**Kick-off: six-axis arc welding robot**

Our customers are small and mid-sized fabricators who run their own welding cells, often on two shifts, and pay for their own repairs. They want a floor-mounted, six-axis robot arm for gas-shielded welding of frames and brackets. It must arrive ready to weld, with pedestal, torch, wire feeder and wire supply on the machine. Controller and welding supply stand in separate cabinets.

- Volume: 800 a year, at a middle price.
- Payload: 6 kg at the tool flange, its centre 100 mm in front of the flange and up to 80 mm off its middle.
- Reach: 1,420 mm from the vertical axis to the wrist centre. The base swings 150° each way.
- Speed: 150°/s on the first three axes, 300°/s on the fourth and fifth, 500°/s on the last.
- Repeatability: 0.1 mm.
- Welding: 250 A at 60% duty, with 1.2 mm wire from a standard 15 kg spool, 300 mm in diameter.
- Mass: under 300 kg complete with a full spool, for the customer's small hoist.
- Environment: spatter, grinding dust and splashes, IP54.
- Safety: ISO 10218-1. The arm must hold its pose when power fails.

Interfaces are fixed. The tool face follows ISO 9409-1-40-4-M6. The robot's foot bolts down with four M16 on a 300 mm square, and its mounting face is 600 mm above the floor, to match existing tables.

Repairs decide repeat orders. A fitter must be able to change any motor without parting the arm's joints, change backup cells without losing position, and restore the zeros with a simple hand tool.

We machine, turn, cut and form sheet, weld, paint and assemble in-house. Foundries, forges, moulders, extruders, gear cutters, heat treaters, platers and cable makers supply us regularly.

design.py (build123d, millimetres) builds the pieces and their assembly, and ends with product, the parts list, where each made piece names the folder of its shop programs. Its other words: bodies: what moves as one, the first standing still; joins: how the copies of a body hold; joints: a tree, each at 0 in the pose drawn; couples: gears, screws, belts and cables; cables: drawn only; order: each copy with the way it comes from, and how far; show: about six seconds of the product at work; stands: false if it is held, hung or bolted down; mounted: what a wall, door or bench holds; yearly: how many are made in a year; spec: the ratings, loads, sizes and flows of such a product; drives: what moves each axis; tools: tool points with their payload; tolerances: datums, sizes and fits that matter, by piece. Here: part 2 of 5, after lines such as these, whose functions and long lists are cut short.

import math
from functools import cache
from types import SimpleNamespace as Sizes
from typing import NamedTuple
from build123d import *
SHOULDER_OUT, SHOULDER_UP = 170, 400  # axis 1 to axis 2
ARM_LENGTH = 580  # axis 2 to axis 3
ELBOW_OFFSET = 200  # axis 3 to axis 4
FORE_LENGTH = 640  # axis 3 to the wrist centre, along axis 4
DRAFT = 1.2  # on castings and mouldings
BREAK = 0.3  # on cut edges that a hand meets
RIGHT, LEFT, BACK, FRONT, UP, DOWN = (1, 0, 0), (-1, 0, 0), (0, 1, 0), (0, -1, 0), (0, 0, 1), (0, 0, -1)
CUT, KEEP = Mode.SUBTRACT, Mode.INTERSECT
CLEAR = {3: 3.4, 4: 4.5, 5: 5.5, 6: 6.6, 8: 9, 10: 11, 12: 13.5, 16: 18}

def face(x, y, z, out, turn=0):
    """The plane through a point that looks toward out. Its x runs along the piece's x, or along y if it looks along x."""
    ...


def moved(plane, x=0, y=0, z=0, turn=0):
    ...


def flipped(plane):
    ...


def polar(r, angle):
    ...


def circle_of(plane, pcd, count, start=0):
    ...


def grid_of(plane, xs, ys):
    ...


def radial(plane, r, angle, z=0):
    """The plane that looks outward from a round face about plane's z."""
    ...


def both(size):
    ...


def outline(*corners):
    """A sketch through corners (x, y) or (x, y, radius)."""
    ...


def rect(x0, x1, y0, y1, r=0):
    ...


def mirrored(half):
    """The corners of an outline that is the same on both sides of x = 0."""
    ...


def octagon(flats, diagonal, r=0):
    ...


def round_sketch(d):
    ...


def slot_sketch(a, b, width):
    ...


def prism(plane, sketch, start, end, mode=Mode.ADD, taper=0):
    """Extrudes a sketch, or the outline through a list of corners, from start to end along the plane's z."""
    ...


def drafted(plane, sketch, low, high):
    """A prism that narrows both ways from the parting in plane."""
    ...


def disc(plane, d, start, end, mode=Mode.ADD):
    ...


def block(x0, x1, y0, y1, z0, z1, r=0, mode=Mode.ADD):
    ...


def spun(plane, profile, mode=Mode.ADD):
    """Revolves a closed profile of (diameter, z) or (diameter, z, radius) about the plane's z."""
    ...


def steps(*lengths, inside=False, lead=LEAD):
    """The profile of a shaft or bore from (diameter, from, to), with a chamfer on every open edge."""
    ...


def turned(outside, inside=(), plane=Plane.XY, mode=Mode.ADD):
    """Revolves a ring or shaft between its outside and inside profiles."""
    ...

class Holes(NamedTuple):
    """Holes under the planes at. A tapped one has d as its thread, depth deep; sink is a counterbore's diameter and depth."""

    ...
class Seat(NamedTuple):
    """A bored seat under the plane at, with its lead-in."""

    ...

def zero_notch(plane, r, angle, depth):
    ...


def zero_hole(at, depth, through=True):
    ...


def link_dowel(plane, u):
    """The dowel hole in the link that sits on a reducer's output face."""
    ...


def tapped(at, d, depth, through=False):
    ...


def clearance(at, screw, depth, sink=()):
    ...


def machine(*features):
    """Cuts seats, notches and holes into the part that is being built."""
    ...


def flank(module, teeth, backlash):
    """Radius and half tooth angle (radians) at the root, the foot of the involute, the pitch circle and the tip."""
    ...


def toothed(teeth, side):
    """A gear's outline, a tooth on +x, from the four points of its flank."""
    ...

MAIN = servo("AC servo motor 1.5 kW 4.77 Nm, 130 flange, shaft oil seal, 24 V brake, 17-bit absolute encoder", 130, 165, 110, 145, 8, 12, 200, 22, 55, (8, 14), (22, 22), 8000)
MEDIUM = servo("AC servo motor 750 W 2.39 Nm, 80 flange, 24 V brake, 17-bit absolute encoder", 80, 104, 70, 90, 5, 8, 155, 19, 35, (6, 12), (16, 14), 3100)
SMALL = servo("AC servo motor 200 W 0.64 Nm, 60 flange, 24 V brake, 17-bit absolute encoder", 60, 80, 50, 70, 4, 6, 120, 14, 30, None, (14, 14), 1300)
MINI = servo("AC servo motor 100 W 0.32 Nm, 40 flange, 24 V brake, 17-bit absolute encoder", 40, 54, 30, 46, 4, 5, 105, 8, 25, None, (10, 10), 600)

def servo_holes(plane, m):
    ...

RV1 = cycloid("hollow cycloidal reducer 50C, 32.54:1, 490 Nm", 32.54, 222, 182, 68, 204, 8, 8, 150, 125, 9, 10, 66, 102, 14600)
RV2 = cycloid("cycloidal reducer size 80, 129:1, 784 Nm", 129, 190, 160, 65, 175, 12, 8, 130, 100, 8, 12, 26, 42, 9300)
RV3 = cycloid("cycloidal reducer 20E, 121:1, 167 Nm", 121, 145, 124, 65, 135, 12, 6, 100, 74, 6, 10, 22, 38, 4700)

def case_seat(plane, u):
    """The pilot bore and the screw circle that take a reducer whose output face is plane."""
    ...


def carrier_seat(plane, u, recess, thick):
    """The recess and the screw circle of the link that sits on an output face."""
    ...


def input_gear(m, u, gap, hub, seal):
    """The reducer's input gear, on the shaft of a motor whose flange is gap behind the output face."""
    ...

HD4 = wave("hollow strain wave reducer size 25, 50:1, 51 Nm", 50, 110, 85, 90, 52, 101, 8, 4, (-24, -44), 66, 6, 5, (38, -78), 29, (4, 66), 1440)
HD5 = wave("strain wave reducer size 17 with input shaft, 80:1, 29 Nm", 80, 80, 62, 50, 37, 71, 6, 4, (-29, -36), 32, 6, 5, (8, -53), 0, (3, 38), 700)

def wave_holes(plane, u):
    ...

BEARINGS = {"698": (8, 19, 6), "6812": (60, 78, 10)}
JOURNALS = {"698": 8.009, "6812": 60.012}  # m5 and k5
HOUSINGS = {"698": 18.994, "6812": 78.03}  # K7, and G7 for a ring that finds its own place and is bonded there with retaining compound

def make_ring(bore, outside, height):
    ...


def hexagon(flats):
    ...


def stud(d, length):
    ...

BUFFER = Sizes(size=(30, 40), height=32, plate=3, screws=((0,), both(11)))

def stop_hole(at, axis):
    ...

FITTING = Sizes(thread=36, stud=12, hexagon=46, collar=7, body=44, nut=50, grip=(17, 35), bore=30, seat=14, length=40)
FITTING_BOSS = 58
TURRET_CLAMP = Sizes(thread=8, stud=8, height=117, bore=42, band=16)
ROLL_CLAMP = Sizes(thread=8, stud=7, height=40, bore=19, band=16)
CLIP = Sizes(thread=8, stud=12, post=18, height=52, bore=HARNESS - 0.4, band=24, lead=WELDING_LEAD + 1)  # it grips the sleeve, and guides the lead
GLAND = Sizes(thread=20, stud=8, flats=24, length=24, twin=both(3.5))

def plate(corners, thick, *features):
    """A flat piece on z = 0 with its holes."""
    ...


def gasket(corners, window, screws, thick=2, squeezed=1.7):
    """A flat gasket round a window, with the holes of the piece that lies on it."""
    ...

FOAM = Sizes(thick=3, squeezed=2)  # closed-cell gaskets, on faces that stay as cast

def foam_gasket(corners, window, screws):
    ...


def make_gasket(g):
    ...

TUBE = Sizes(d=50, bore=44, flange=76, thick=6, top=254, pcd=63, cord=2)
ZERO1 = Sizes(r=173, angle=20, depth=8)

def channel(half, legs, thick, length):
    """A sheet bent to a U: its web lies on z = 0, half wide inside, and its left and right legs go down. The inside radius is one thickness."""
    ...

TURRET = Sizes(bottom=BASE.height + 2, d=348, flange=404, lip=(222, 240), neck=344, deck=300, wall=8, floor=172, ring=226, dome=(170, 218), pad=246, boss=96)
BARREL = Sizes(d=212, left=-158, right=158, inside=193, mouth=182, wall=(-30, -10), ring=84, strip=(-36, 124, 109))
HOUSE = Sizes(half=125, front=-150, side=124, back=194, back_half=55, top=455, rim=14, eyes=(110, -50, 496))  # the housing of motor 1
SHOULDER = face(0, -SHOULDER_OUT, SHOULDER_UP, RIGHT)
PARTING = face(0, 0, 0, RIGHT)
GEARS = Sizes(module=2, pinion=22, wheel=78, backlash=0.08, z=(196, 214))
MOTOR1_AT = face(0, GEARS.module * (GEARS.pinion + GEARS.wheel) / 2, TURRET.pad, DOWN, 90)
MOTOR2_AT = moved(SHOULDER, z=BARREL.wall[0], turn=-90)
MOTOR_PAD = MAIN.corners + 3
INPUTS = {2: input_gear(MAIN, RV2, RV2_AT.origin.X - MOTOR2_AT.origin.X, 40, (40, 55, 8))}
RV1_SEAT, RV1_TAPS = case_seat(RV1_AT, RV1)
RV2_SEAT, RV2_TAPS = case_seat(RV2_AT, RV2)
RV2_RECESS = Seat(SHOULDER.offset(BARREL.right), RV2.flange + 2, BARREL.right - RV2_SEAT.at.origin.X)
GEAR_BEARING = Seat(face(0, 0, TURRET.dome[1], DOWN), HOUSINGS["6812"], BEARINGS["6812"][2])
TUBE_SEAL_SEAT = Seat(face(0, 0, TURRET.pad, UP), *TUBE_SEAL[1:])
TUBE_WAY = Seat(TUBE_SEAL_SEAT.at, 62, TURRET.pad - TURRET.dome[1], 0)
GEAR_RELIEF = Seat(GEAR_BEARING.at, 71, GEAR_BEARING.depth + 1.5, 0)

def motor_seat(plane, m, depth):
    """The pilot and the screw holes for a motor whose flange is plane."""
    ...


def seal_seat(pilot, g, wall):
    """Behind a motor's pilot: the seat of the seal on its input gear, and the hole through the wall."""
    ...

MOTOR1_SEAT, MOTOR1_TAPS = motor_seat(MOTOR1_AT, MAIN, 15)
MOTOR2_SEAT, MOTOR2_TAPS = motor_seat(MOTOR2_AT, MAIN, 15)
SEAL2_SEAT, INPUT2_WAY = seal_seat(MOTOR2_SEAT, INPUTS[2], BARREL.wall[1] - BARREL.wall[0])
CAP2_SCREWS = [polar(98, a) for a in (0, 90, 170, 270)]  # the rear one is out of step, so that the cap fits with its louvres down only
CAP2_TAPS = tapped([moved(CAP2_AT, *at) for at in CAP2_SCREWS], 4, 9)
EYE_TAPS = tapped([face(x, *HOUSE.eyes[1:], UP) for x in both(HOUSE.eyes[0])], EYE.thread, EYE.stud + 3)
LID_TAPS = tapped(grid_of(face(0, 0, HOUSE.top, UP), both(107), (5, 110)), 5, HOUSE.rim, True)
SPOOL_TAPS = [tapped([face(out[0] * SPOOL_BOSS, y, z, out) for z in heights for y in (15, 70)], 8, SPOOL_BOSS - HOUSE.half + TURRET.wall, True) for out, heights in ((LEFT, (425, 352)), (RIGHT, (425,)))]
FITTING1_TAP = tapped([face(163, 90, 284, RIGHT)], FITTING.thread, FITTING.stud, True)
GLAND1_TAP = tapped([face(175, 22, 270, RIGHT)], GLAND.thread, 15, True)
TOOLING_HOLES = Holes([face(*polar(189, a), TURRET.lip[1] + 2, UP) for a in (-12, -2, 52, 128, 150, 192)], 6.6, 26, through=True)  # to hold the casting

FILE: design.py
DATUM = Sizes(x=TURRET.flange / 2 + 1, root=192, pad=rect(*both(15), 224, 235, 3))  # a milled pad on each side of the rim, to lay the casting on
BARREL_FLAT, PLUG_FLAT = Sizes(x=(94, 123), r=102, angle=180), Sizes(x=(66, 90), r=103.5, angle=159)
BARREL_PLUG = Sizes(thread=10, stud=7, head=19, height=3, key=5)
BARREL_PLUG_TAP = tapped([radial(SHOULDER, PLUG_FLAT.r, PLUG_FLAT.angle, sum(PLUG_FLAT.x) / 2)], BARREL_PLUG.thread, 8, True)
TURRET_PLUG = tapped([radial(SHOULDER, BARREL.d / 2, 248, 8)], 10, 11, True)
# The old grease of axis 1 leaves the top of the pinion's well by a drilled way, and a ring keeps the tube's seal in its seat
RELIEF = Sizes(y=TURRET.flange / 2 + 2, z=230, pad=22, well=60, stud=8)
RELIEF_TAP = tapped([face(0, RELIEF.y, RELIEF.z, BACK)], 10, 10)
RELIEF_WAY = Holes(RELIEF_TAP.at, RELIEF_TAP.drill, RELIEF.y - MOTOR1_AT.origin.Y - RELIEF.well / 2 + 1, through=True)
RETAINER = Sizes(d=TURRET.boss - 2, bore=TUBE.d + 6, thick=2, flat=MOTOR1_AT.origin.Y - MAIN.flange / 2 - 1, screws=[polar(41, a) for a in (35, 145, 215, 325)])
RETAINER_TAPS = tapped([moved(TUBE_SEAL_SEAT.at, *at) for at in RETAINER.screws], 4, 7)
SHOULDER_PORTS = tapped(circle_of(flipped(MOTOR2_AT), 142, 4), 6, BARREL.wall[1] - BARREL.wall[0], True)  # for grease
HOUSE_PLAN = [(0, HOUSE.front - 3), (HOUSE.half - 44, HOUSE.front), (HOUSE.half, HOUSE.front + 35), (HOUSE.half, HOUSE.side, 20), (HOUSE.back_half, HOUSE.back, 20), (0, HOUSE.back + 1.5)]
HOUSE_OPENING = mirrored([(78, -52, 10), (78, -20, 10), (92, -6, 10), (92, 140, 20), (50, 181, 20)])
FRONT_STOP, STOP_BLOCK = [(-172, 232, 3), (-42, 232), (-42, 286), (-147, 286, 3)], (95, BARREL.right)  # the front stop of axis 2, and the x of its ends
REAR_STOP = rect(-60, -16, 280, 363, 3)
STOP_LUG = [(202, [(52, -160), (31, -197, 5), (0, -199)]), (181, [(27, -160), (22, -199, 3), (0, -200)])]  # underside and half plan of the lug of axis 1, and of its nose
LUG_POCKET = Sizes(outline=[(14, 189, 3), (15, 211, 4), (26, 211, 4), (26, 221, 4)], floor=191)  # cores the lug out from inside
TURRET_ZERO = zero_notch(face(0, 0, TURRET.bottom, DOWN), ZERO1.r, -ZERO1.angle, ZERO1.depth)
ZERO = Sizes(size=(46, 32), thick=2, screws=(16, 9), pin=-15, x=(153, 107))  # the plates across the seams of axes 2 and 3
SHOULDER_ZERO = zero_hole(radial(SHOULDER, BARREL.d / 2 - 2, 180, ZERO.x[0] + ZERO.pin), 8.5)
TURRET_CLAMP_TAP = tapped([face(HOUSE.half - TURRET.wall, 0, 360, LEFT)], TURRET_CLAMP.thread, TURRET.wall, True)
EYE_LUG = [(-140, 440), (-110, HOUSE.eyes[2]), (-33, HOUSE.eyes[2]), (-29, 440)]


@cache
def turret_skin():
    t, b, h = TURRET, BARREL, HOUSE
    end = b.d - 2 * b.right * math.tan(math.radians(1.1))
    with BuildPart() as part:
        spun(Plane.XY, [(0, t.bottom), (t.d, t.bottom), (t.d, t.lip[0] - 6, 4), (t.flange, t.lip[0], 3), (t.flange, t.lip[1] - 4, 3), (t.neck, t.lip[1] + 4, 8), (t.neck, t.deck - 6, 8), (200, t.deck + 6), (0, t.deck + 6)])
        spun(SHOULDER, [(0, b.left), (end, b.left), (b.d, 0), (end, b.right), (0, b.right)])
        prism(Plane.XY, mirrored(HOUSE_PLAN), t.lip[0] + 6, h.top)
        with BuildPart():  # the saddle under the barrel
            disc(Plane.XY, t.neck, t.deck - 20, t.deck + 14)
            block(*both(t.neck), -t.neck, h.front + 30, t.bottom, h.top, mode=KEEP)
        drafted(SHOULDER, rect(*both(27), 90, b.strip[2] + 2, 3), *b.strip[:2])
        for side in (-1, 1):
            prism(PARTING, EYE_LUG, side * (h.eyes[0] - 16), side * h.half)
            prism(PARTING, DATUM.pad, side * DATUM.root, side * DATUM.x, taper=DRAFT)
        for p in SPOOL_TAPS[0].at + SPOOL_TAPS[1].at:
            spun(p, [(0, 0), (22, 0), (26, -14), (0, -14)])
        spun(FITTING1_TAP.at[0], [(0, 0), (FITTING_BOSS, 0), (FITTING_BOSS + 4, -58), (0, -58)])
        spun(GLAND1_TAP.at[0], [(0, 0), (32, 0), (35, -14), (0, -14)])
        drafted(PARTING, rect(t.neck / 2, RELIEF.y, *(RELIEF.z + z for z in both(RELIEF.pad / 2)), 3), *both(RELIEF.pad / 2))
        # stops: the lug of axis 1, and the blocks that the buffers of axis 2 meet
        for under, plan in STOP_LUG:
            with BuildPart():
                prism(Plane.XY, mirrored(plan), under, t.lip[0] + 2)
                prism(face(0, 0, 0, FRONT), mirrored([(0, under), (60, under + 2), (60, t.lip[1])]), 150, 210, KEEP)
        prism(PARTING, FRONT_STOP, *STOP_BLOCK, taper=DRAFT)
        prism(PARTING, REAR_STOP, h.half - 6, b.right, taper=DRAFT)
    return part.part


@cache
def turret_room():
    """The hollow over the reducer, with the housing of motor 1."""
    t, h = TURRET, HOUSE
    inner = t.neck - 2 * t.wall
    with BuildPart() as part:
        spun(Plane.XY, [(t.ring, t.floor), (inner, t.floor, 6), (inner, t.deck - 14, 6), (200, t.deck - 3), (0, t.deck - 3), (0, t.dome[1] + 12), (t.dome[0] + 18, t.dome[1] + 12, 10), (t.dome[0] + 20, 197, 4), (t.ring, 190, 6)])
        with BuildPart():  # the housing, up to the wall of the barrel
            prism(Plane.XY, mirrored([(h.half - t.wall, -108, 8), (h.half - t.wall, h.side - 3, 14), (h.back_half - 3, h.back - t.wall, 14)]), t.pad - 8, h.top - h.rim)
            disc(SHOULDER, BARREL.d - 2, *both(h.half), CUT)
        prism(Plane.XY, HOUSE_OPENING, h.top - 20, h.top)
        prism(face(0, 0, 0, FRONT), mirrored(LUG_POCKET.outline), inner / 2 - t.wall, LUG_POCKET.floor)
        for a in (-135, -45, 25, 155):
            prism(Plane(Rot(0, 0, a) * Plane.XZ.location), [(90, t.floor - 1), (170, t.floor - 1), (170, 280), (90, 225)], *both(3.5), CUT)
        disc(MOTOR1_AT, MOTOR_PAD, 0, 24, CUT)
        disc(MOTOR1_AT, 78, 0, t.pad - t.floor + 1, CUT)
        disc(Plane.XY, t.boss, t.dome[1], t.pad, CUT)
        disc(RELIEF_WAY.at[0], RELIEF.pad, 0, -RELIEF_WAY.depth, CUT)
        disc(FITTING1_TAP.at[0], 46, -FITTING1_TAP.depth, -64)
        for p in EYE_TAPS.at:
            disc(p, 34, 0, -64, CUT)
    return part.part


@cache
def turret_wells():
    """The two grease rooms, the room of motor 2, and the cable way to it."""
    t, b = TURRET, BARREL
    with BuildPart() as part:
        disc(Plane.XY, t.dome[0], t.bottom, t.dome[1])
        disc(MOTOR1_AT, RELIEF.well, 0, t.pad - 190)
        spun(SHOULDER, [(0, b.left), (b.mouth, b.left), (b.mouth, b.left + 14), (b.inside, b.left + 22), (b.inside, b.wall[0] + 4, 4), (MOTOR_PAD, b.wall[0] + 4), (MOTOR_PAD, b.wall[0]), (0, b.wall[0])])
        spun(SHOULDER, [(0, b.wall[1]), (b.inside, b.wall[1], 5), (b.inside, b.ring - 4, 5), (RV2.pilot - 6, b.ring), (RV2.pilot - 6, b.right), (0, b.right)])
        prism(face(0, 0, SHOULDER_UP, FRONT), rect(-90, -42, *both(26), 14), 90, 50)
        for p in MOTOR2_TAPS.at:  # bosses, so that the holes stay blind
            disc(p, 18, 0, -25, CUT)
    return part.part


def make_turret():
    with BuildPart() as part:
        add(turret_skin())
        add([turret_room(), turret_wells()], mode=CUT)
        machine(RV1_SEAT, RV1_TAPS, GEAR_BEARING, GEAR_RELIEF, TUBE_SEAL_SEAT, TUBE_WAY, MOTOR1_SEAT, MOTOR1_TAPS, EYE_TAPS, LID_TAPS)
        machine(TOOLING_HOLES)
        mouths = [e for e in part.edges().filter_by(GeomType.BSPLINE) for p in TOOLING_HOLES.at if (e @ 0.5 - p.origin).cross(p.z_dir).length < 0.51 * TOOLING_HOLES.d]
        chamfer(mouths, BREAK)
        machine(RV2_RECESS, RV2_SEAT, RV2_TAPS, MOTOR2_SEAT, MOTOR2_TAPS, SEAL2_SEAT, INPUT2_WAY, CAP2_TAPS, FITTING1_TAP, GLAND1_TAP, SHOULDER_PORTS, *SPOOL_TAPS, TURRET_PLUG, BARREL_PLUG_TAP)
        machine(TURRET_ZERO, SHOULDER_ZERO, TURRET_CLAMP_TAP, RELIEF_WAY, RELIEF_TAP, RETAINER_TAPS)
        for flat in (BARREL_FLAT, PLUG_FLAT):
            prism(moved(SHOULDER, turn=flat.angle), rect(flat.r, BARREL.d, *both(40)), *flat.x, CUT)
    return part.part


RETAINER_HOLES = clearance([moved(Plane.XY, *at, RETAINER.thick) for at in RETAINER.screws], RETAINER_TAPS.d, RETAINER.thick)


def make_seal_retainer():
    r = RETAINER
    with BuildPart() as part:
        disc(Plane.XY, r.d, 0, r.thick)
        block(*both(r.d), r.flat, r.d, 0, r.thick, mode=CUT)  # clears the flange of motor 1
        disc(Plane.XY, r.bore, 0, r.thick, CUT)
        machine(RETAINER_HOLES)
    return part.part


def make_relief_valve():
    """Its sprung ball isn't drawn"""
    with BuildPart() as part:
        stud(RELIEF_TAP.d, RELIEF.stud)
        prism(Plane.XY, hexagon(13), 0, 6)
        turned(steps((10, 5, 13)))
        disc(Plane.XY, 5, -RELIEF.stud, 13, CUT)
    return part.part


LID = Sizes(thick=2, outline=mirrored([(90, -64, 4), (90, -25, 3), (HOUSE.half - 3, -25, 4), (HOUSE.half - 3, HOUSE.side - 1, 18), (HOUSE.back_half - 1, HOUSE.back - 3, 18)]))
LID_HOLES = clearance([p.offset(LID.thick - HOUSE.top) for p in LID_TAPS.at], LID_TAPS.d, LID.thick)

LID_GASKET = gasket(LID.outline, HOUSE_OPENING, LID_HOLES, 5, 3.4)  # foam, on the rim as cast


def make_lid_gasket():
    return make_gasket(LID_GASKET)


def make_turret_lid():
    return plate(LID.outline, LID.thick, LID_HOLES)


def make_centre_gear():
    """The hollow input gear that comes with reducer 1."""
    width = BEARINGS["6812"][2]
    with BuildPart() as part:
        turned(steps((RV1.bore - 1, 160, TURRET.dome[1]), (JOURNALS["6812"], TURRET.dome[1], TURRET.dome[1] + width)))
        prism(Plane.XY, toothed(GEARS.wheel, flank(GEARS.module, GEARS.wheel, GEARS.backlash)), *GEARS.z)
        disc(Plane.XY, TUBE.d + 3, 150, TURRET.pad, CUT)
    return part.part


# The pinion in its motor's coordinates
PINION = Sizes(hub=37, start=MAIN.spigot + 6, teeth=(TURRET.pad - GEARS.z[1] - 2, TURRET.pad - GEARS.z[0] + 2), keyway=MAIN.key[1] + 0.3)
PINION_OUT = steps((PINION.hub, PINION.start, PINION.teeth[0]), (GEARS.module * (GEARS.pinion + 2), *PINION.teeth))
PINION_IN = steps((MAIN.shaft + 0.02, PINION.start, PINION.teeth[1]), inside=True)
PINION_TAP = tapped([radial(Plane.XY, PINION.hub / 2, 0, PINION.start + 9)], 5, PINION.hub / 2 - PINION.keyway, True)


def make_pinion():
    with BuildPart() as part:
        turned(PINION_OUT, PINION_IN)
        prism(Plane.XY, toothed(GEARS.pinion, flank(GEARS.module, GEARS.pinion, GEARS.backlash)), 0, MAIN.out, KEEP)
        block(0, PINION.keyway, *both(MAIN.key[0] / 2 + 0.01), 0, MAIN.out, mode=CUT)
        machine(PINION_TAP)
    return part.part


# The shoulder cap: its flange lies on z = 0, y is up, and the louvres open downward
CAP2 = Sizes(flats=172, flange=206, height=112, wall=3, corner=1.5, louvres=(-50, 0, 50), louvre=(56, 30, 15))
CAP2_HOLES = clearance([moved(Plane.XY, *at, CAP2.wall) for at in CAP2_SCREWS], CAP2_TAPS.d, CAP2.wall)
CAP2_GASKET = foam_gasket(*(rect(*both(d / 2), *both(d / 2), d / 2 - 0.5) for d in (CAP2.flange, BARREL.mouth)), CAP2_HOLES)


def louvre(y, inset):
    """A hood over a vent in the end of the shoulder cap, or with inset the room under it."""
    (long, high, out), top = CAP2.louvre, CAP2.height
    foot, base = y - high / 2, top - CAP2.wall - 1 if inset else top - 1
    slope = lambda z: foot + (z - top) * math.tan(math.radians(5))
    back, peak = foot + high - 2.1 * inset, top + out - 1.2 * inset
    section = [(slope(top), base), (slope(top), top), (slope(peak), peak), (slope(peak) + 3, peak), (back, top), (back + 0.2, base)]
    half = long / 2 - inset
    with BuildPart() as part:
        prism(PARTING, section, *both(half + 1))
        prism(face(0, 0, 0, FRONT), mirrored([(half, base), (half - 1, top + out)]), *both(CAP2.flats), KEEP)
    return part.part


@cache
def shoulder_cap_form(inside):
    c = CAP2
    inset = c.wall * inside
    with BuildPart() as part:
        prism(Plane.XY, octagon(c.flats - 2 * inset, c.flats + 6 - 2 * inset, 6 - inset), 0, c.height - inset, taper=1.05)
        fillet(part.edges().group_by(Axis.Z)[-1], c.corner if inside else 2.5)
        if inside:
            disc(Plane.XY, c.flange, -c.wall, 0)
        else:
            prism(Plane.XY, round_sketch(c.flange), 0, c.wall, taper=DRAFT)
        brim = part.faces().filter_by(Plane.XY).sort_by(Axis.Z)[1]
        fillet(brim.inner_wires()[0].edges(), c.corner + inset)  # the wall bends into the flange at an even thickness
        add([louvre(y, 2.5 * inside) for y in c.louvres])
    return part.part


def make_shoulder_cap():
    with BuildPart() as part:
        add(shoulder_cap_form(False))
        add(shoulder_cap_form(True), mode=CUT)
        machine(CAP2_HOLES)
    return part.part


def make_shoulder_gasket():
    return make_gasket(CAP2_GASKET)


FILTER = Sizes(thick=10, shoulder=octagon(158, 164, 3), elbow=131)  # mats behind the vents of both caps


def make_shoulder_filter():
    return plate(FILTER.shoulder, FILTER.thick)


# ---------------------------------------------------------------- lower arm: axis 2 is x, and z runs to axis 3
ARM = Sizes(width=138, wall=7, hubs=(208, 163), faces=(160, 102), floors=(183, 123), cups=(168, 126), windows=(211, 408), window=78, edge=6)
ARM_BOW = [(206, -112), (221, 20, 300), (282, 190, 330), (289, 350, 350), (260, 470, 180), (175, 571, 130), (151, 668)]  # outer face: x, z, radius
ARM_BELLY = [(104, 668), (104, 547), (176, 475, 120), (203, 400, 200), (196, 110, 10), (162, 72), (162, -112)]  # inner face: x, z, radius
ARM_HOLLOW = [(230, 70), (275, 191, 323), (282, 349, 343), (253, 467, 173), (200, 530), (150, 511), (182, 479, 127), (210, 401, 207), (203, 70)]
ARM_HUBS = [face(x, 0, z, RIGHT) for x, z in zip(ARM.faces, (0, ARM_LENGTH))]
RECESS = 3  # an output flange enters its link so far
ARM_SEATS = [carrier_seat(hub.offset(RECESS), u, RECESS, floor - hub.origin.X - RECESS) for hub, u, floor in zip(ARM_HUBS, (RV2, RV3), ARM.floors)]
ARM_PORTS = tapped([face(floor, 0, hub.origin.Z, RIGHT) for hub, floor in zip(ARM_HUBS, ARM.floors)], 8, 20, True)  # for grease
ARM_DOWELS = [link_dowel(hub.offset(RECESS), u) for hub, u in zip(ARM_HUBS, (RV2, RV3))]
ARM_LUG = Sizes(x=128, y=(-37, 8), z=(110, 152), step=126)
BUFFER_AT = [face(ARM_LUG.x + BUFFER.size[0] / 2, y, sum(ARM_LUG.z) / 2, out) for y, out in zip(ARM_LUG.y, (FRONT, BACK))]
STOP2_TAPS = tapped([p for at in BUFFER_AT for p in grid_of(at, *BUFFER.screws)], 5, 11)
STOP3_HOLE = stop_hole(face(ARM.faces[1], -35, ARM_LENGTH - 90, LEFT), 3)._replace(point=0.3)
STOP3_BOSS = 17  # from the pin to the edges of its boss
HUB_PAD = Sizes(outline=rect(164, 194, -105, -88, 3), front=46)
ZERO_AT = [face(x, -y, z, FRONT) for x, y, z in zip(ZERO.x, (107, 85), (0, ARM_LENGTH))]
PLATE_ZERO = zero_hole(moved(Plane.XY, ZERO.pin, 0, ZERO.thick), ZERO.thick)
ZERO_HOLES = clearance(grid_of(Plane.XY.offset(ZERO.thick), ZERO.screws[:1], both(ZERO.screws[1])), 4, ZERO.thick)
ZERO_TAPS = tapped([p for at in ZERO_AT for p in grid_of(at, ZERO.screws[:1], both(ZERO.screws[1]))], 4, 8)
SLING_TAP = tapped([face(194, -ARM.width / 2 - 3, 492, FRONT)], 10, 16)
# The harness is fixed to the arm at its foot only, so that it has length to follow axis 3. The band near the elbow is latched on the harness alone, and takes the rub
CLIP_TAP = tapped([Plane(Pos(273, 0, 152) * Rot(0, 104, 0))], CLIP.thread, 14)
BAND_AT = Plane((308, 8, 524), x_dir=(0, 9.5, 3), z_dir=(1.5, -3, 9.5))


def arm_side(inset):
    """The arm's outline seen along its axes."""
    with BuildSketch() as sketch:
        for d, z in zip(ARM.hubs, (0, ARM_LENGTH)):
            with Locations((0, z)):
                Circle(d / 2 - inset)
        Rectangle(ARM.width - 2 * inset, ARM_LENGTH, align=(Align.CENTER, Align.MIN))
        fillet([v for v in sketch.vertices() if abs(abs(v.X) - ARM.width / 2 + inset) < 0.01], 140 + inset)
    return sketch.face()


def arm_half(way, hollow):
    """The front or the back half of the bowed box beam, or of its hollow."""
    with BuildPart() as part:
        prism(face(0, 0, 0, BACK if way > 0 else FRONT), [(x, -way * z, *r) for x, z, *r in (ARM_HOLLOW if hollow else ARM_BOW + ARM_BELLY)], 0, ARM.hubs[0] / 2 + 4, taper=DRAFT + 0.3)
        prism(PARTING, arm_side(ARM.wall * hollow), 50, 350, KEEP)
        if not hollow:
            beside = outline(*ARM_BOW, (400, ARM_BOW[-1][1]), (400, ARM_BOW[0][1]))
            on_bow = lambda e: all(beside.distance_to((p.X, p.Z, 0)) < 4 for p in e.positions([0, 0.5, 1]))
            fillet([e for e in part.edges() if way * e.center().Y > 1 and abs((e @ 0).Z - (e @ 1).Z) > 0.1 and on_bow(e)], ARM.edge)
    return part.part


@cache
def arm_skin():
    with BuildPart() as part:
        add([arm_half(way, False) for way in (-1, 1)])
        for hub, d in zip(ARM_HUBS, ARM.hubs):
            disc(moved(hub, turn=90), d - 2, 0, 36)
        low, high = ARM_LUG.z
        drafted(face(0, 0, 0, FRONT), [(ARM_LUG.x, low, 4), (ARM.faces[0] + 3, low, 2), (ARM.faces[0] + 3, 92), (220, 92), (220, high), (ARM_LUG.x, high, 4)], *(-y for y in ARM_LUG.y))
        drafted(face(0, 0, 0, FRONT), rect(ARM.faces[0] + 4, 215, 70, ARM_LUG.step, 4), *both(ARM.width / 2 - 1))
        prism(face(0, 0, 0, FRONT), HUB_PAD.outline, 0, HUB_PAD.front, taper=DRAFT)
        pin = STOP3_HOLE.at[0].origin
        prism(PARTING, [(pin.Y - STOP3_BOSS, pin.Z - STOP3_BOSS, 12), (0.5, pin.Z - STOP3_BOSS - 2), (30, pin.Z + 18), (30, pin.Z + 35), (pin.Y - STOP3_BOSS, pin.Z + 35)], pin.X, 182)
        for at, x in zip(ZERO_AT, ARM.faces):
            prism(at, rect(x + 1 - at.origin.X, ZERO.size[0] / 2 + 2, *both(ZERO.size[1] / 2 + 1), 3), -10, 0, taper=DRAFT)
        spun(SLING_TAP.at[0], [(0, 0), (26, 0), (32, -5), (0, -5)])
        spun(CLIP_TAP.at[0], [(0, 0), (24, 0), (30, -16), (0, -16)])
    return part.part


@cache
def arm_room():
    with BuildPart() as part:
        add([arm_half(way, True) for way in (-1, 1)])
        for hub, d in zip(ARM_HUBS, ARM.cups):
            disc(hub, d + 2 * ARM.wall + 2, 0, 200, CUT)
        for p in CLIP_TAP.at + SLING_TAP.at:
            spun(p, [(0, 0), (30, 0), (24, -28), (0, -28)], CUT)
        for z in ARM.windows:
            disc(face(0, 0, z, RIGHT), ARM.window, 176, 225)
    return part.part


@cache
def arm_cups():
    """The recesses that the screws of both hubs lie in."""
    with BuildPart() as part:
        for hub, d, floor in zip(ARM_HUBS, ARM.cups, ARM.floors):
            depth = floor - hub.origin.X
            spun(hub, [(0, depth), (d - 4, depth, 5), (d, depth + 110), (0, depth + 110)])
    return part.part


def make_lower_arm():
    with BuildPart() as part:
        add(arm_skin())
        add([arm_room(), arm_cups()], mode=CUT)
        machine(*ARM_SEATS[0], *ARM_SEATS[1], *ARM_DOWELS, ARM_PORTS, STOP2_TAPS, STOP3_HOLE, ZERO_TAPS, SLING_TAP, CLIP_TAP)
    return part.part


ZERO_OUTLINE = rect(*both(ZERO.size[0] / 2), *both(ZERO.size[1] / 2), 3)


@cache
def make_zero_plate():
    return plate(ZERO_OUTLINE, ZERO.thick, ZERO_HOLES, PLATE_ZERO)


# ---------------------------------------------------------------- belt drives, HTD 5M
BELT = Sizes(pitch=5, width=9, back=1.7, line=0.57, tooth=1.49, height=2.06)
GROOVE = Sizes(r=1.6, depth=2.2, flank=7, tip=0.5)  # HTD 5M
PULLEY = Sizes(hub=6, flange=1, width=10, rim=5)  # stock pulleys with two flanges; the hub's end is z = 0
TRACK = PULLEY.hub + PULLEY.flange + PULLEY.width / 2
PULLEY_LENGTH = TRACK + PULLEY.width / 2 + PULLEY.flange


def pulley(teeth, bore, hub):
    d = round(teeth * BELT.pitch / math.pi - 2 * BELT.line, 2)
    return Sizes(**locals(), tap=tapped([radial(Plane.XY, hub / 2, 0, PULLEY.hub / 2)], 4, (hub - bore) / 2 + 0.5, True))


PULLEYS = {"Wrist": pulley(20, MINI.shaft, 20), "Roll motor": pulley(24, SMALL.shaft, 26), "Roll": pulley(36, HD4.shaft[0], 50)}


def centres(length, a, b):
    """The distance between two pulleys on a belt of that length."""
    free, step = length - (a.teeth + b.teeth) * BELT.pitch / 2, (a.teeth - b.teeth) * BELT.pitch / math.pi
    return (free + math.sqrt(free**2 - 2 * step**2)) / 4


BELTS = {4: (435, PULLEYS["Roll"], PULLEYS["Roll motor"]), 5: (500, PULLEYS["Wrist"], PULLEYS["Wrist"]), 6: (650, PULLEYS["Wrist"], PULLEYS["Wrist"])}
SPANS = {axis: centres(*belt) for axis, belt in BELTS.items()}


@cache
def make_pulley(kind):
    p, g = PULLEYS[kind], GROOVE
    foot = Vector(*polar(g.r, 90 + g.flank))
    with BuildSketch() as groove:  # a round bottom between two flared flanks
        Circle(g.r)
        add(outline(*((at.X, side * at.Y) for side in (1, -1) for at in (foot, foot + Vector(*polar(g.depth, g.flank)))[::side])))
    with BuildPart() as part:
        with BuildSketch(Plane.XY.offset(TRACK)) as teeth:
            Circle(p.d / 2)
            with PolarLocations(p.d / 2 - g.depth + g.r, p.teeth):
                add(groove.sketch, mode=CUT)
            fillet([v for v in teeth.vertices() if math.hypot(v.X, v.Y) > p.d / 2 - 0.01], g.tip)
        extrude(amount=PULLEY.width / 2, both=True)
        for side in (-1, 1):
            disc(Plane.XY.offset(TRACK), p.d + PULLEY.rim, side * PULLEY.width / 2, side * (PULLEY.width / 2 + PULLEY.flange))
        disc(Plane.XY, p.hub, 0, PULLEY.hub)
        disc(Plane.XY, p.bore + 0.02, 0, PULLEY_LENGTH, CUT)
        machine(p.tap)
    return part.part


def make_belt(axis):
    """The driven pulley's middle is the origin, the motor's lies on +x."""
    (_, a, b), span = BELTS[axis], SPANS[axis]
    slant = math.degrees(math.asin((a.d - b.d) / 2 / span))
    touch = lambda p, x, side, more: Vector(x, 0) + Vector(*polar(p.d / 2 + more, side * (90 - slant)))

    def loop(more):
        ends = [touch(a, 0, 1, more), touch(a, 0, -1, more), touch(b, span, -1, more), touch(b, span, 1, more)]
        return Wire([Edge.make_three_point_arc(ends[0], (-a.d / 2 - more, 0), ends[1]), Edge.make_line(ends[1], ends[2]), Edge.make_three_point_arc(ends[2], (span + b.d / 2 + more, 0), ends[3]), Edge.make_line(ends[3], ends[0])])

    with BuildPart() as part:
        prism(Plane.XY, Face(loop(BELT.back), [loop(0.02)]), *both(BELT.width / 2))
        for side in (-1, 1):  # the teeth are drawn on the free runs only
            start, end = (touch(p, x, side, BELT.tooth - BELT.height) for p, x in ((a, 0), (b, span)))
            with Locations(*(start + (end - start).normalized() * s for s in range(15, int((end - start).length) - 12, BELT.pitch))):
                Cylinder(BELT.tooth, BELT.width)
    return part.part


def motor_plate(m, thick, half, slots):
    """A plate that carries a motor, and slides on four screws to tension its belt."""
    top = Plane.XY.offset(thick)
    return Sizes(thick=thick, outline=rect(*both(half[0]), *both(half[1]), 4), slots=[((x - 2, y), (x + 2, y)) for x in both(slots[0]) for y in both(slots[1])], screws=(both(slots[0]), both(slots[1])), pilot=Holes([top], m.pilot + 0.2, thick, through=True), taps=tapped(servo_holes(top, m), m.screw, thick, True))


MOTOR_PLATES = {"Roll": motor_plate(SMALL, 5, (39, 50), (27, 41)), "Wrist": motor_plate(MINI, 4, (28, 38), (17, 31))}


@cache
def make_motor_plate(kind):
    p = MOTOR_PLATES[kind]
    with BuildPart() as part:
        prism(Plane.XY, p.outline, 0, p.thick)
        for a, b in p.slots:
            prism(Plane.XY, slot_sketch(a, b, CLEAR[4]), 0, p.thick, CUT)
        machine(p.pilot, p.taps)
    return part.part


def make_roll_motor_plate():
    return make_motor_plate("Roll")


def make_wrist_motor_plate():
    return make_motor_plate("Wrist")


# ---------------------------------------------------------------- elbow: axis 3 is x, and axis 4 runs toward -y
ELBOW = Sizes(d=164, right=100, collar=(140, -32), spigot=(136, -42), wall=(8, 26), roll_d=152, front=-140, back=90, shell=7, pad=(38, -40, 60, 281))
WEB = [(30, -30, -70, 70), (62, -30, -80, 73), (88, -35, -94, 77), (134, -62, -122, 84), (165, -69, -127, 85), (ELBOW_OFFSET, -70, -128, 86)]  # z, left, front, back
WEB_RIGHT, WEB_BLEND = 56, 10
CASE = Sizes(left=-221, front=-92, back=-56, half=60, nose=-120, belt=-73, lid=(-141, 106, 82), window=(84, 60))  # the belt case of axis 4
ROLL_AXIS = face(0, 0, ELBOW_OFFSET, FRONT)
RV3_AT = PARTING.offset(ARM.faces[1] + RECESS)
MOTOR3_AT = PARTING.offset(ELBOW.wall[0])
INPUTS[3] = input_gear(MEDIUM, RV3, RV3_AT.origin.X - MOTOR3_AT.origin.X, 35, (35, 47, 7))
HD4_AT = ROLL_AXIS.offset(4 - ELBOW.front)
PLATE4_AT = face(-SPANS[4], CASE.back + 1, ELBOW_OFFSET, BACK)
MOTOR4_AT = face(-SPANS[4], PLATE4_AT.origin.Y + MOTOR_PLATES["Roll"].thick, ELBOW_OFFSET, FRONT)
ROLL_SEAL = (HD4.output, 115, 9)

RV3_SEAT, RV3_TAPS = case_seat(RV3_AT, RV3)
RV3_RECESS = Seat(PARTING.offset(ELBOW.right), RV3.flange + 2, ELBOW.right - RV3_SEAT.at.origin.X)
MOTOR3_SEAT, MOTOR3_TAPS = motor_seat(MOTOR3_AT, MEDIUM, 10)
SEAL3_SEAT, INPUT3_WAY = seal_seat(MOTOR3_SEAT, INPUTS[3], ELBOW.wall[1] - ELBOW.wall[0])
ROLL_SEAL_SEAT = Seat(ROLL_AXIS.offset(-ELBOW.front), *ROLL_SEAL[1:])
HD4_SEAT = Seat(ROLL_SEAL_SEAT.at.offset(-ROLL_SEAL_SEAT.depth), HD4.flange, -HD4.collar[1] - 4 - ROLL_SEAL_SEAT.depth)
ZERO4 = 67.5  # radius of the setting pin of axis 4
ROLL_ZERO = zero_hole(moved(ROLL_SEAL_SEAT.at, 0, ZERO4), 8, False)

ELBOW_ZERO = zero_hole(radial(PARTING, ELBOW.d / 2 - 1, 180, ZERO.x[1] + ZERO.pin), 8)
ELBOW_PAD = Sizes(outline=rect(-32, 14, -87, -68, 4), x=(-4, 70))
PLATE4_PAD, PLATE4_WINDOW = rect(*both(44), *both(47), 12), ((-3, 0), (3, 0), 54)
HD4_WAY = Seat(HD4_AT.offset(HD4.collar[1]), HD4.body + 1, 14, 0)
HD4_TAPS = tapped(wave_holes(HD4_WAY.at, HD4), HD4.screw, HD4_WAY.depth, True)
PLATE4_TAPS = tapped(grid_of(PLATE4_AT, *MOTOR_PLATES["Roll"].screws), 4, 8, True)
CASE_LID_AT = face(CASE.lid[0], CASE.nose, ELBOW_OFFSET, FRONT)
CASE_LID = Sizes(thick=2, outline=rect(*both(CASE.lid[1] / 2), *both(CASE.lid[2] / 2), 7), screws=(both(45), both(35)))
CASE_LID_TAPS = tapped(grid_of(CASE_LID_AT, *CASE_LID.screws), 4, 8)
REAR_AT = face(0, ELBOW.back, ELBOW_OFFSET, BACK)
REAR_TAPS = tapped(circle_of(REAR_AT, 134, 4, 45), 4, 8)
FEEDER_TAPS = tapped(grid_of(face(0, 0, ELBOW.pad[3], UP), both(22), (ELBOW.pad[1] + 15, ELBOW.pad[2] - 15)), 6, 10)
FEEDER_PAD = mirrored([(0, ELBOW.pad[1]), (ELBOW.pad[0], ELBOW.pad[1] + 1, 8), (ELBOW.pad[0], ELBOW.pad[2] - 1, 8), (0, ELBOW.pad[2])])
FITTING2_TAP = tapped([face(ELBOW.right, -52, 192, RIGHT)], FITTING.thread, FITTING.stud, True)
ELBOW_CLAMP_TAP = tapped([face(WEB_RIGHT - ELBOW.shell, FITTING2_TAP.at[0].origin.Y, 144, LEFT)], ROLL_CLAMP.thread, ELBOW.shell + 2, True)
GLAND2_TAP = tapped([face(ELBOW.roll_d / 2 + 1, 45, ELBOW_OFFSET, RIGHT)], GLAND.thread, 10, True)
CAP3_AT = moved(flipped(PARTING.offset(ELBOW.collar[1])), turn=-11)
EAR_SCREW = ELBOW.collar[1] - 6
CAP3_TAPS = tapped([radial(CAP3_AT, ELBOW.d / 2, a, EAR_SCREW) for a in (0, 180)], 4, 8)
ELBOW_PLUGS = tapped([radial(PARTING, ELBOW.d / 2 - 0.5, a, 32) for a in (-60, -120)], 6, 21, True)
ELBOW_PORTS = tapped(circle_of(flipped(MOTOR3_AT), 104, 4), 6, ELBOW.wall[1] - ELBOW.wall[0], True)  # for grease
ELBOW_TOOLING = Holes([moved(ROLL_AXIS, *polar(64.5, a), -ELBOW.front) for a in (30, 150, 270)], 6.8, ELBOW.back - ELBOW.front, through=True)  # to hold the casting
TOOLING_TAPS = tapped(ELBOW_TOOLING.at, 8, 11)
BOX_COVER = Sizes(half=CASE.half + 2, legs=(138, 112), thick=1.5, length=ELBOW.back + FOAM.squeezed - CASE.front - 1, screws=(both(42), (19,)))
BOX_COVER_AT = Plane((CASE.left, CASE.front + 1, ELBOW_OFFSET), x_dir=UP, z_dir=LEFT)
BOX_COVER_TAPS = tapped(grid_of(BOX_COVER_AT, *BOX_COVER.screws), 4, 7)


def web_section(z, left, front, back, inset=0):
    """The web between axes 3 and 4 at height z, with its draft both ways from x = 0."""
    lean, r = math.tan(math.radians(DRAFT + 0.6)), 14 - inset
    left, right, front, back = left + inset, WEB_RIGHT - inset, front + inset, back - inset
    corners = [(left, front - left * lean, r), (0, front), (right, front + right * lean, r), (right, back - right * lean, r), (0, back), (left, back + left * lean, r)]
    return Pos(0, 0, z) * outline(*corners)


def belt_case(end):
    prism(PARTING, rect(CASE.front - 2, CASE.back + 2, *(ELBOW_OFFSET + z for z in both(CASE.half + 2.1)), 8), -40, end, taper=1.05)


@cache
def elbow_skin():
    e, c = ELBOW, CASE
    with BuildPart() as part:
        spun(ROLL_AXIS, [(0, -e.back), (e.roll_d, -e.back), (e.roll_d, -e.front - 3), (e.roll_d - 6, -e.front), (0, -e.front)])
        loft([web_section(*row) for row in WEB])
        fillet(part.edges(Select.NEW), WEB_BLEND)
        spun(PARTING, [(0, e.spigot[1]), e.spigot, (e.spigot[0] + 0.5, e.collar[1]), e.collar, (e.collar[0] + 1.5, -6, 3), (e.d - 0.2, -5, 3), (e.d, 0), (e.d - 4, e.right), (0, e.right)])
        drafted(PARTING, ELBOW_PAD.outline, *ELBOW_PAD.x)
        # the belt case, and its nose under the lid
        low, high = ELBOW_OFFSET - c.half, ELBOW_OFFSET + c.half
        belt_case(c.left)
        for edge, inward in ((low - 2.1, 8), (high + 2.1, -8)):  # ledges under the cover of motor 4
            prism(PARTING, rect(c.back - 10, e.back - 0.5, *sorted((edge, edge + inward))), -40, -115, taper=1.05)
        nose = [(c.front + 2, mirrored([(c.half - 2, c.left + 3, 16), (c.half + 2, -40)])), (c.nose, mirrored([(c.lid[2] / 2 + 3, c.lid[0] - c.lid[1] / 2 - 4, 10), (c.lid[2] / 2 + 6.6, -40)]))]
        loft([Plane((0, y, ELBOW_OFFSET), x_dir=UP, z_dir=BACK).location * outline(*corners) for y, corners in nose], ruled=True)
        prism(PLATE4_AT, PLATE4_PAD, -6, 0)
        prism(Plane.XY, FEEDER_PAD, ELBOW_OFFSET + 50, e.pad[3])
        spun(FITTING2_TAP.at[0], [(0, 0), (FITTING_BOSS, 0), (FITTING_BOSS + 4, -55), (0, -55)])
        spun(GLAND2_TAP.at[0], [(0, 0), (32, 0), (36, -6), (0, -6)])
        # the rib that the stop pin of axis 3 meets
        for inner, outer, start, end, short in ((70, 105, 0, 76, 0), (93, 103, 74, 94, 1.5)):
            rim = [polar(outer, 68 + short), *((*polar(outer, a), 30) for a in (91, 114, 137)), polar(outer, 160 - short)]
            prism(PARTING, [polar(inner, 70), *rim, *(polar(inner, a) for a in (158, 129, 99))], start, end, taper=DRAFT)
    return part.part


@cache
def elbow_room():
    e, c = ELBOW, CASE
    inner = e.roll_d - 2 * e.shell
    shoulder = -HD4_WAY.at.origin.Y - HD4_WAY.depth
    with BuildPart() as part:
        spun(ROLL_AXIS, [(0, -e.back), (116, -e.back), (116, 14 - e.back), (inner, 24 - e.back), (inner, shoulder, 5), (0, shoulder)])
        with BuildPart():  # the web, down to the wall of the grease room
            loft([web_section(z, left, max(front, 1 - shoulder - e.shell), min(back, e.back - 12), e.shell) for z, left, front, back in WEB[:-1]])
            spun(PARTING, [(0, -40), (e.collar[0], -40), (e.collar[0], 34), (154, 40), (154, 60), (0, 60)], CUT)
        block(*both(e.pad[0]), *e.pad[1:3], e.pad[3] - 19, e.pad[3], mode=CUT)
        # the room of motor 3, and the cable way down to it
        spun(PARTING, [(0, e.spigot[1]), (e.collar[0] - 14, e.spigot[1]), (e.collar[0] - 14, e.wall[0]), (0, e.wall[0])])
        block(-23, e.wall[0] - 6, *both(24), 50, WEB[2][0] + 5, 8)
        # the belt's way, its two windows, and the cable ways through the sides
        prism(PARTING, rect(-shoulder + 1, c.back - 7, *(ELBOW_OFFSET + z for z in both(c.half - 7)), 5), -40, c.left + 12)
        loft([Pos(0, y, ELBOW_OFFSET) * Rot(90, 0, 0) * outline(*rect(left, -74, *both(half), 8)) for y, left, half in ((2 - shoulder, c.left + 14, 52), (c.nose + 13, c.left + 26, 42))], ruled=True)
        prism(CASE_LID_AT, rect(*both(c.window[0] / 2), *both(c.window[1] / 2), 10), 0, -38)
        prism(PLATE4_AT, slot_sketch(*PLATE4_WINDOW), 0, -12)
        disc(face(0, -18, ELBOW_OFFSET + 22, LEFT), 36, 45, e.roll_d / 2 + 2)
        disc(FITTING2_TAP.at[0], 44, -FITTING2_TAP.depth, -50)
    return part.part


@cache
def elbow_well():
    """The grease room of axis 3."""
    with BuildPart() as part:
        disc(PARTING, RV3.pilot - 2, ELBOW.wall[1], RV3_SEAT.at.origin.X - RV3_SEAT.depth - 3)
        disc(PARTING, RV3.pilot - 6, ELBOW.wall[1], ELBOW.right)
    return part.part


def make_elbow_housing():
    with BuildPart() as part:
        add(elbow_skin())
        add([elbow_room(), elbow_well()], mode=CUT)
        machine(RV3_RECESS, RV3_SEAT, RV3_TAPS, MOTOR3_SEAT, MOTOR3_TAPS, SEAL3_SEAT, INPUT3_WAY, CAP3_TAPS, ELBOW_PLUGS, ELBOW_PORTS, FITTING2_TAP, GLAND2_TAP)
        machine(ELBOW_ZERO, ROLL_ZERO, ELBOW_TOOLING, TOOLING_TAPS, ROLL_SEAL_SEAT, HD4_SEAT, HD4_WAY, HD4_TAPS, PLATE4_TAPS, CASE_LID_TAPS, BOX_COVER_TAPS, REAR_TAPS, FEEDER_TAPS, ELBOW_CLAMP_TAP)
    return part.part


CASE_LID_HOLES = clearance(grid_of(Plane.XY.offset(CASE_LID.thick), *CASE_LID.screws), 4, CASE_LID.thick)
BOX_COVER_HOLES = clearance(grid_of(Plane.XY.offset(BOX_COVER.thick), *BOX_COVER.screws), 4, BOX_COVER.thick)
BOX_EDGE = BOX_COVER.half + BOX_COVER.thick
REAR_LID = Sizes(thick=1.5, outline=[(CASE.left - 1.5, -BOX_EDGE, 3), (-63, -BOX_EDGE), (-35, -74, 30), (74, -74, 70), (74, 74, 70), (-35, 74, 30), (-63, BOX_EDGE), (CASE.left - 1.5, BOX_EDGE, 3)])
REAR_LID_HOLES = clearance(circle_of(Plane.XY.offset(REAR_LID.thick), 134, 4, 45), 4, REAR_LID.thick)
BELT_GASKET = foam_gasket(CASE_LID.outline, rect(*both(CASE.window[0] / 2), *both(CASE.window[1] / 2), 10), CASE_LID_HOLES)
REAR_GASKET = foam_gasket(rect(*both(74), *both(74), 70), rect(*both(59), *both(59), 56), REAR_LID_HOLES)
BEAD = Sizes(out=4, under=5, depth=6, end=-42)  # sealant: beside and under the edge of the motor box, and where it meets the rear gasket
TAPE = Sizes(thick=4, width=9)  # foam round the spigot, in the mouth of the elbow cap


def make_belt_gasket():
    return make_gasket(BELT_GASKET)


def make_rear_gasket():
    return make_gasket(REAR_GASKET)


def make_box_bead():
    """One run, laid from outside along the whole free edge of the motor box: down its front, and along both legs and the rear lid to the gasket"""
    b, c = BEAD, BOX_COVER
    left, front, back = CASE.left - c.thick, BOX_COVER_AT.origin.Y, ELBOW.back + FOAM.squeezed
    with BuildPart() as part:
        block(left, CASE.left + b.out, front - b.out, front + b.under, *(ELBOW_OFFSET + z for z in both(BOX_EDGE)))
        for side, leg in zip((-1, 1), c.legs):
            outer, inner = CASE.left + leg + b.out, CASE.left + leg - b.under
            run = [(left, front - b.out), (outer, front - b.out), (outer, back - b.under), (b.end, back - b.under), (b.end, back), (inner, back), (inner, front + b.under), (left, front + b.under)]
            prism(Plane.XY.offset(ELBOW_OFFSET), run, side * (c.half - b.depth), side * BOX_EDGE)
        prism(face(0, 0, ELBOW_OFFSET, FRONT), rect(left, 0, *both(BOX_EDGE), 2 * c.thick), b.out - front, -back, KEEP)
        prism(REAR_AT, REAR_GASKET.corners, -b.under, FOAM.squeezed, CUT)
        add([elbow_skin(), BOX_COVER_AT.location * make_motor_box()], mode=CUT)
    return part.part


def make_cap_seal():
    return make_ring(ELBOW.spigot[0], ELBOW.spigot[0] + 2 * TAPE.thick, TAPE.width)


def make_elbow_filter():
    return plate(round_sketch(FILTER.elbow), FILTER.thick)


def make_belt_lid():
    return plate(CASE_LID.outline, CASE_LID.thick, CASE_LID_HOLES)


def make_motor_box():
    with BuildPart() as part:
        channel(BOX_COVER.half, BOX_COVER.legs, BOX_COVER.thick, BOX_COVER.length)
        machine(BOX_COVER_HOLES)
    return part.part


def make_rear_lid():
    with BuildPart() as part:
        prism(Plane.XY, REAR_LID.outline, 0, REAR_LID.thick)
        chamfer(part.edges().group_by(Axis.Z)[-1], BREAK)
        machine(REAR_LID_HOLES)
    return part.part


# The elbow cap: its mouth lies on z = 0, and two ears reach back over the barrel
CAP3 = Sizes(d=148, height=148, wall=3, ear=(28, 70), slots=(-31, 0, 31), slot=(52, 9))
CAP3_EAR = ELBOW.d / 2 + 0.15
CAP3_SEAT = CAP3.wall + 0.3  # the ear's thickness under its screw
CAP3_HOLES = clearance([radial(Plane.XY, CAP3_EAR + CAP3.wall + 1, a, EAR_SCREW) for a in (0, 180)], CAP3_TAPS.d, CAP3.wall + 2)
CAP3_SLOTS = [((-CAP3.slot[0] / 2, y), (CAP3.slot[0] / 2, y)) for y in CAP3.slots]


@cache
def elbow_cap_form(inside):
    c = CAP3
    inset = c.wall * inside
    with BuildPart() as part:
        spun(Plane.XY, [(0, 0), (c.d - 2 * inset, 0), (c.d - 5.5 - 2 * inset, c.height - inset, 5 - inset), (0, c.height - inset)])
        if inside:
            for a, b in CAP3_SLOTS:
                prism(moved(Plane.XY, turn=11), slot_sketch(a, b, c.slot[1]), c.height - c.wall - 1, c.height)
        else:
            for side in (-1, 1):
                block(side * (c.d / 2 - 2.5), side * (CAP3_EAR + c.wall + 0.7), *both(c.ear[0] / 2), 0, c.wall)
                ear = [(z, rect(side * (CAP3_EAR - 0.5 + k), side * (CAP3_EAR + c.wall + 0.7 - k), *both(c.ear[0] / 2 - 2 * k))) for z, k in ((0, 0), (-c.ear[1], 0.75))]
                loft([Pos(0, 0, z) * outline(*corners) for z, corners in ear], ruled=True)
    return part.part


def make_elbow_cap():
    with BuildPart() as part:
        add(elbow_cap_form(False))
        add(elbow_cap_form(True), mode=CUT)
        machine(CAP3_HOLES)
    return part.part


# ---------------------------------------------------------------- forearm: the wrist centre is the origin, and +y runs back to the elbow
FORE = Sizes(sides=(-70, 54), gap=(-48, 40), boss=(32, 96), crotch=115, tip=52.5, belly=(226, 58), end=(342, 51), wall=6, tray=12, inside=45)
FORE_ROOT = FORE_LENGTH + ELBOW.front - 1
NECK = [(104, 330), (105, 352), (119, 440), (131, FORE_ROOT - 14), (136, FORE_ROOT - 12), (136, FORE_ROOT)]  # diameter, y
NECK_AXIS = face(0, 0, 0, BACK)
FORE_SIDES = [face(x, 0, 0, out) for x, out in zip(FORE.sides, (LEFT, RIGHT))]
TRAY = rect(160, 318, *both(39.5), 7)
WINDOW = rect(167, 312, *both(22.5), 6)
CROTCH_AT = face(sum(FORE.gap) / 2, FORE.crotch, 0, FRONT)
CROTCH = Sizes(thick=2, outline=rect(*both(42.5), *both(53), 4), screws=(both(24), both(48)), window=rect(-31, 38.5, *both(41), 8))
CROTCH_TAPS = tapped(grid_of(CROTCH_AT, *CROTCH.screws), 4, 7.5)
ROOT_AT = face(0, FORE_ROOT - RECESS, 0, FRONT)
ROOT_SEAT = Seat(flipped(ROOT_AT.offset(-RECESS)), HD4.output, RECESS)
ROOT_THICK = 12
ROOT_HOLES = clearance([Plane(ROOT_AT.offset(ROOT_THICK).location * p.location) for p in HD4.out_holes.at], HD4.out_screw, ROOT_THICK)
ROOT_DOWEL = link_dowel(ROOT_AT, HD4)
ROOT_ZERO = zero_notch(ROOT_SEAT.at, ZERO4, -90, 19)
SLEEVE = Sizes(d=27, bore=23, flange=42, thick=3, length=86)
SLEEVE_SEAT = Seat(flipped(ROOT_AT), SLEEVE.flange + 0.2, SLEEVE.thick)
SLEEVE_WAY = Seat(flipped(ROOT_AT), SLEEVE.d, ROOT_THICK, 0)
HD5_AT = PARTING.offset(FORE.sides[0] + FORE.tray - HD5.collar[0])
HD5_SEAT = Seat(FORE_SIDES[0], HD5.flange + 0.4, FORE.tray, 0.3)
HD5_WAY = Seat(FORE_SIDES[0].offset(-FORE.tray), HD5.body, FORE.gap[0] - FORE.sides[0] - FORE.tray)  # pilot of reducer 5, bored in line with the bearing's seat
HD5_TAPS = tapped(wave_holes(HD5_WAY.at, HD5), HD5.screw, HD5_WAY.depth, True)
CHEEK_SEAT = Seat(FORE_SIDES[1], HOUSINGS["6812"], 14)
CHEEK_WAY = Seat(FORE_SIDES[1], 72, FORE.sides[1] - FORE.boss[0], 0)
ZERO5 = 44  # radius of the setting pin of axis 5, under the right cover
CHEEK_ZERO = zero_hole(moved(FORE_SIDES[1], -ZERO5), CHEEK_WAY.depth)
PLATES_AT = [moved(side, SPANS[axis], z=-FORE.tray) for side, axis in zip(FORE_SIDES, (5, 6))]
PLATE_TAPS = [tapped(grid_of(at, *MOTOR_PLATES["Wrist"].screws), 4, FORE.wall, True) for at in PLATES_AT]
FORE_CLAMP_TAP = tapped([face(ROLL_CLAMP.height, 365, 0, LEFT, 90)], ROLL_CLAMP.thread, 14, True)
ROOT_PLUG = tapped([radial(NECK_AXIS, 65, 200, 475)], 6, 10, True)  # the port of the leak test
ZERO_PAD = Sizes(outline=rect(-FORE.tip - 1, -FORE.tip + 5, *both(12), 1), x=(FORE.gap[1], FORE.sides[1] - 1))  # on the tip of the right cheek
COVER = Sizes(flange=4.5, rim=7, notch=9, half=50, end=338, crown=(31, 27), height=19, wall=3.5, screws=[(y, z) for y in (29, 118, 208, 296) for z in both(45)])
COVER_TAPS = [tapped([moved(side, *at) for at in COVER.screws], 4, 7) for side in FORE_SIDES]


def fore_outline(more=0):
    tip, (y, belly), (end, half) = FORE.tip + more, FORE.belly, FORE.end
    with BuildSketch() as sketch:
        add(outline((0, -tip), (y, -belly - more), (end + more, -half - more, 28), (end + more, half + more, 28), (y, belly + more), (0, tip)))
        Circle(tip)
    return sketch.face()


@cache
def forearm_skin():
    with BuildPart() as part:
        for x in FORE.sides:
            loft([PARTING.location * fore_outline(), PARTING.offset(x).location * fore_outline(-abs(x) * math.tan(math.radians(DRAFT)))], ruled=True)
        spun(NECK_AXIS, [(0, NECK[0][1]), *NECK, (0, FORE_ROOT)])
        prism(PARTING, ZERO_PAD.outline, *ZERO_PAD.x, taper=DRAFT)
    return part.part


@cache
def forearm_room():
    left, right = (x + way * (FORE.tray + FORE.wall) for x, way in zip(FORE.sides, (1, -1)))
    floor = FORE_ROOT - RECESS - ROOT_THICK
    with BuildPart() as part:
        block(*FORE.gap, -70, FORE.crotch, *both(70), 3.5)
        spun(PARTING, [(0, FORE.boss[0]), (FORE.boss[1], FORE.boss[0]), (FORE.boss[1] + 4, FORE.gap[1]), (0, FORE.gap[1])], CUT)
        prism(CROTCH_AT, CROTCH.window, 1, -16)
        with BuildPart():  # the room of both motors follows the round corners of the shell
            prism(face(0, 0, 0, FRONT), rect(left, right, *both(FORE.inside), 6), -FORE.crotch - 13, -FORE.end[0] + 9)
            prism(PARTING, fore_outline(-FORE.wall), *FORE.sides, KEEP)
        prism(PARTING, [(150, -40), (FORE.belly[0], -50), (300, -40), (300, 40), (FORE.belly[0], 50), (150, 40)], left + 5, right - 5)
        spun(NECK_AXIS, [(0, 320), (72, 320), (72, 333), (91, 352), (105, 440), (114, floor, 5), (0, floor)])
        disc(NECK_AXIS, 82, 325, 352)
        disc(FORE_CLAMP_TAP.at[0], 20, 0, -FORE_CLAMP_TAP.depth, CUT)
        prism(PARTING, WINDOW, *FORE.sides)
    return part.part


def make_forearm():
    with BuildPart() as part:
        add(forearm_skin())
        add(forearm_room(), mode=CUT)
        for side in FORE_SIDES:
            prism(side, TRAY, 0, -FORE.tray, CUT)
        machine(ROOT_SEAT, ROOT_HOLES, SLEEVE_SEAT, SLEEVE_WAY, HD5_SEAT, HD5_WAY, HD5_TAPS, CHEEK_SEAT, CHEEK_WAY, CROTCH_TAPS, *PLATE_TAPS, *COVER_TAPS)
        machine(ROOT_DOWEL, ROOT_ZERO, CHEEK_ZERO, FORE_CLAMP_TAP, ROOT_PLUG)
    return part.part


COVER_HOLES = clearance([moved(Plane.XY, *at, COVER.flange) for at in COVER.screws], 4, COVER.flange)


def cover_corners(half):
    """A long outline, round about the wrist centre; its far end has rounded corners."""
    end = COVER.end - COVER.half + half
    return [(-half, -half, half - 0.01), (end, -half, half - 22), (end, half, half - 22), (-half, half, half - 0.01)]


def cover_outline(half):
    return outline(*cover_corners(half))


COVER_GASKET = gasket(cover_corners(COVER.half), cover_corners(HD5.flange / 2 + 0.5), COVER_HOLES, 1, 0.8)


@cache
def make_cover_gasket():
    return make_gasket(COVER_GASKET)


@cache
def cover_form(inside):
    c = COVER
    inset = c.wall * inside
    with BuildPart() as part:
        if inside:
            rows = ((0, c.crown[0] + 2.5), (c.height - inset, c.crown[1] - 2))
        else:
            prism(Plane.XY, cover_outline(c.half), 0, c.rim, taper=3)
            for x, y in c.screws:  # the screws' heads lie in notches of the rim
                prism(Plane.XY, slot_sketch((x, y), (x, 2 * y), c.notch), c.flange, c.rim, CUT, taper=-3)
            rows = ((c.rim, c.crown[0] + 3.5), (c.height, c.crown[1] + 1))
        loft([Pos(0, 0, z) * cover_outline(half) for z, half in rows], ruled=True)
        fillet(part.edges().group_by(Axis.Z)[-1], 2 if inside else 2.9)
    return part.part


@cache
def make_side_cover():
    with BuildPart() as part:
        add(cover_form(False))
        add(cover_form(True), mode=CUT)
        machine(COVER_HOLES)
    return part.part


CROTCH_HOLES = clearance(grid_of(Plane.XY.offset(CROTCH.thick), *CROTCH.screws), 4, CROTCH.thick)
FORK_GASKET = foam_gasket(CROTCH.outline, CROTCH.window, CROTCH_HOLES)


def make_fork_gasket():
    return make_gasket(FORK_GASKET)


def make_fork_lid():
    return plate(CROTCH.outline, CROTCH.thick, CROTCH_HOLES)
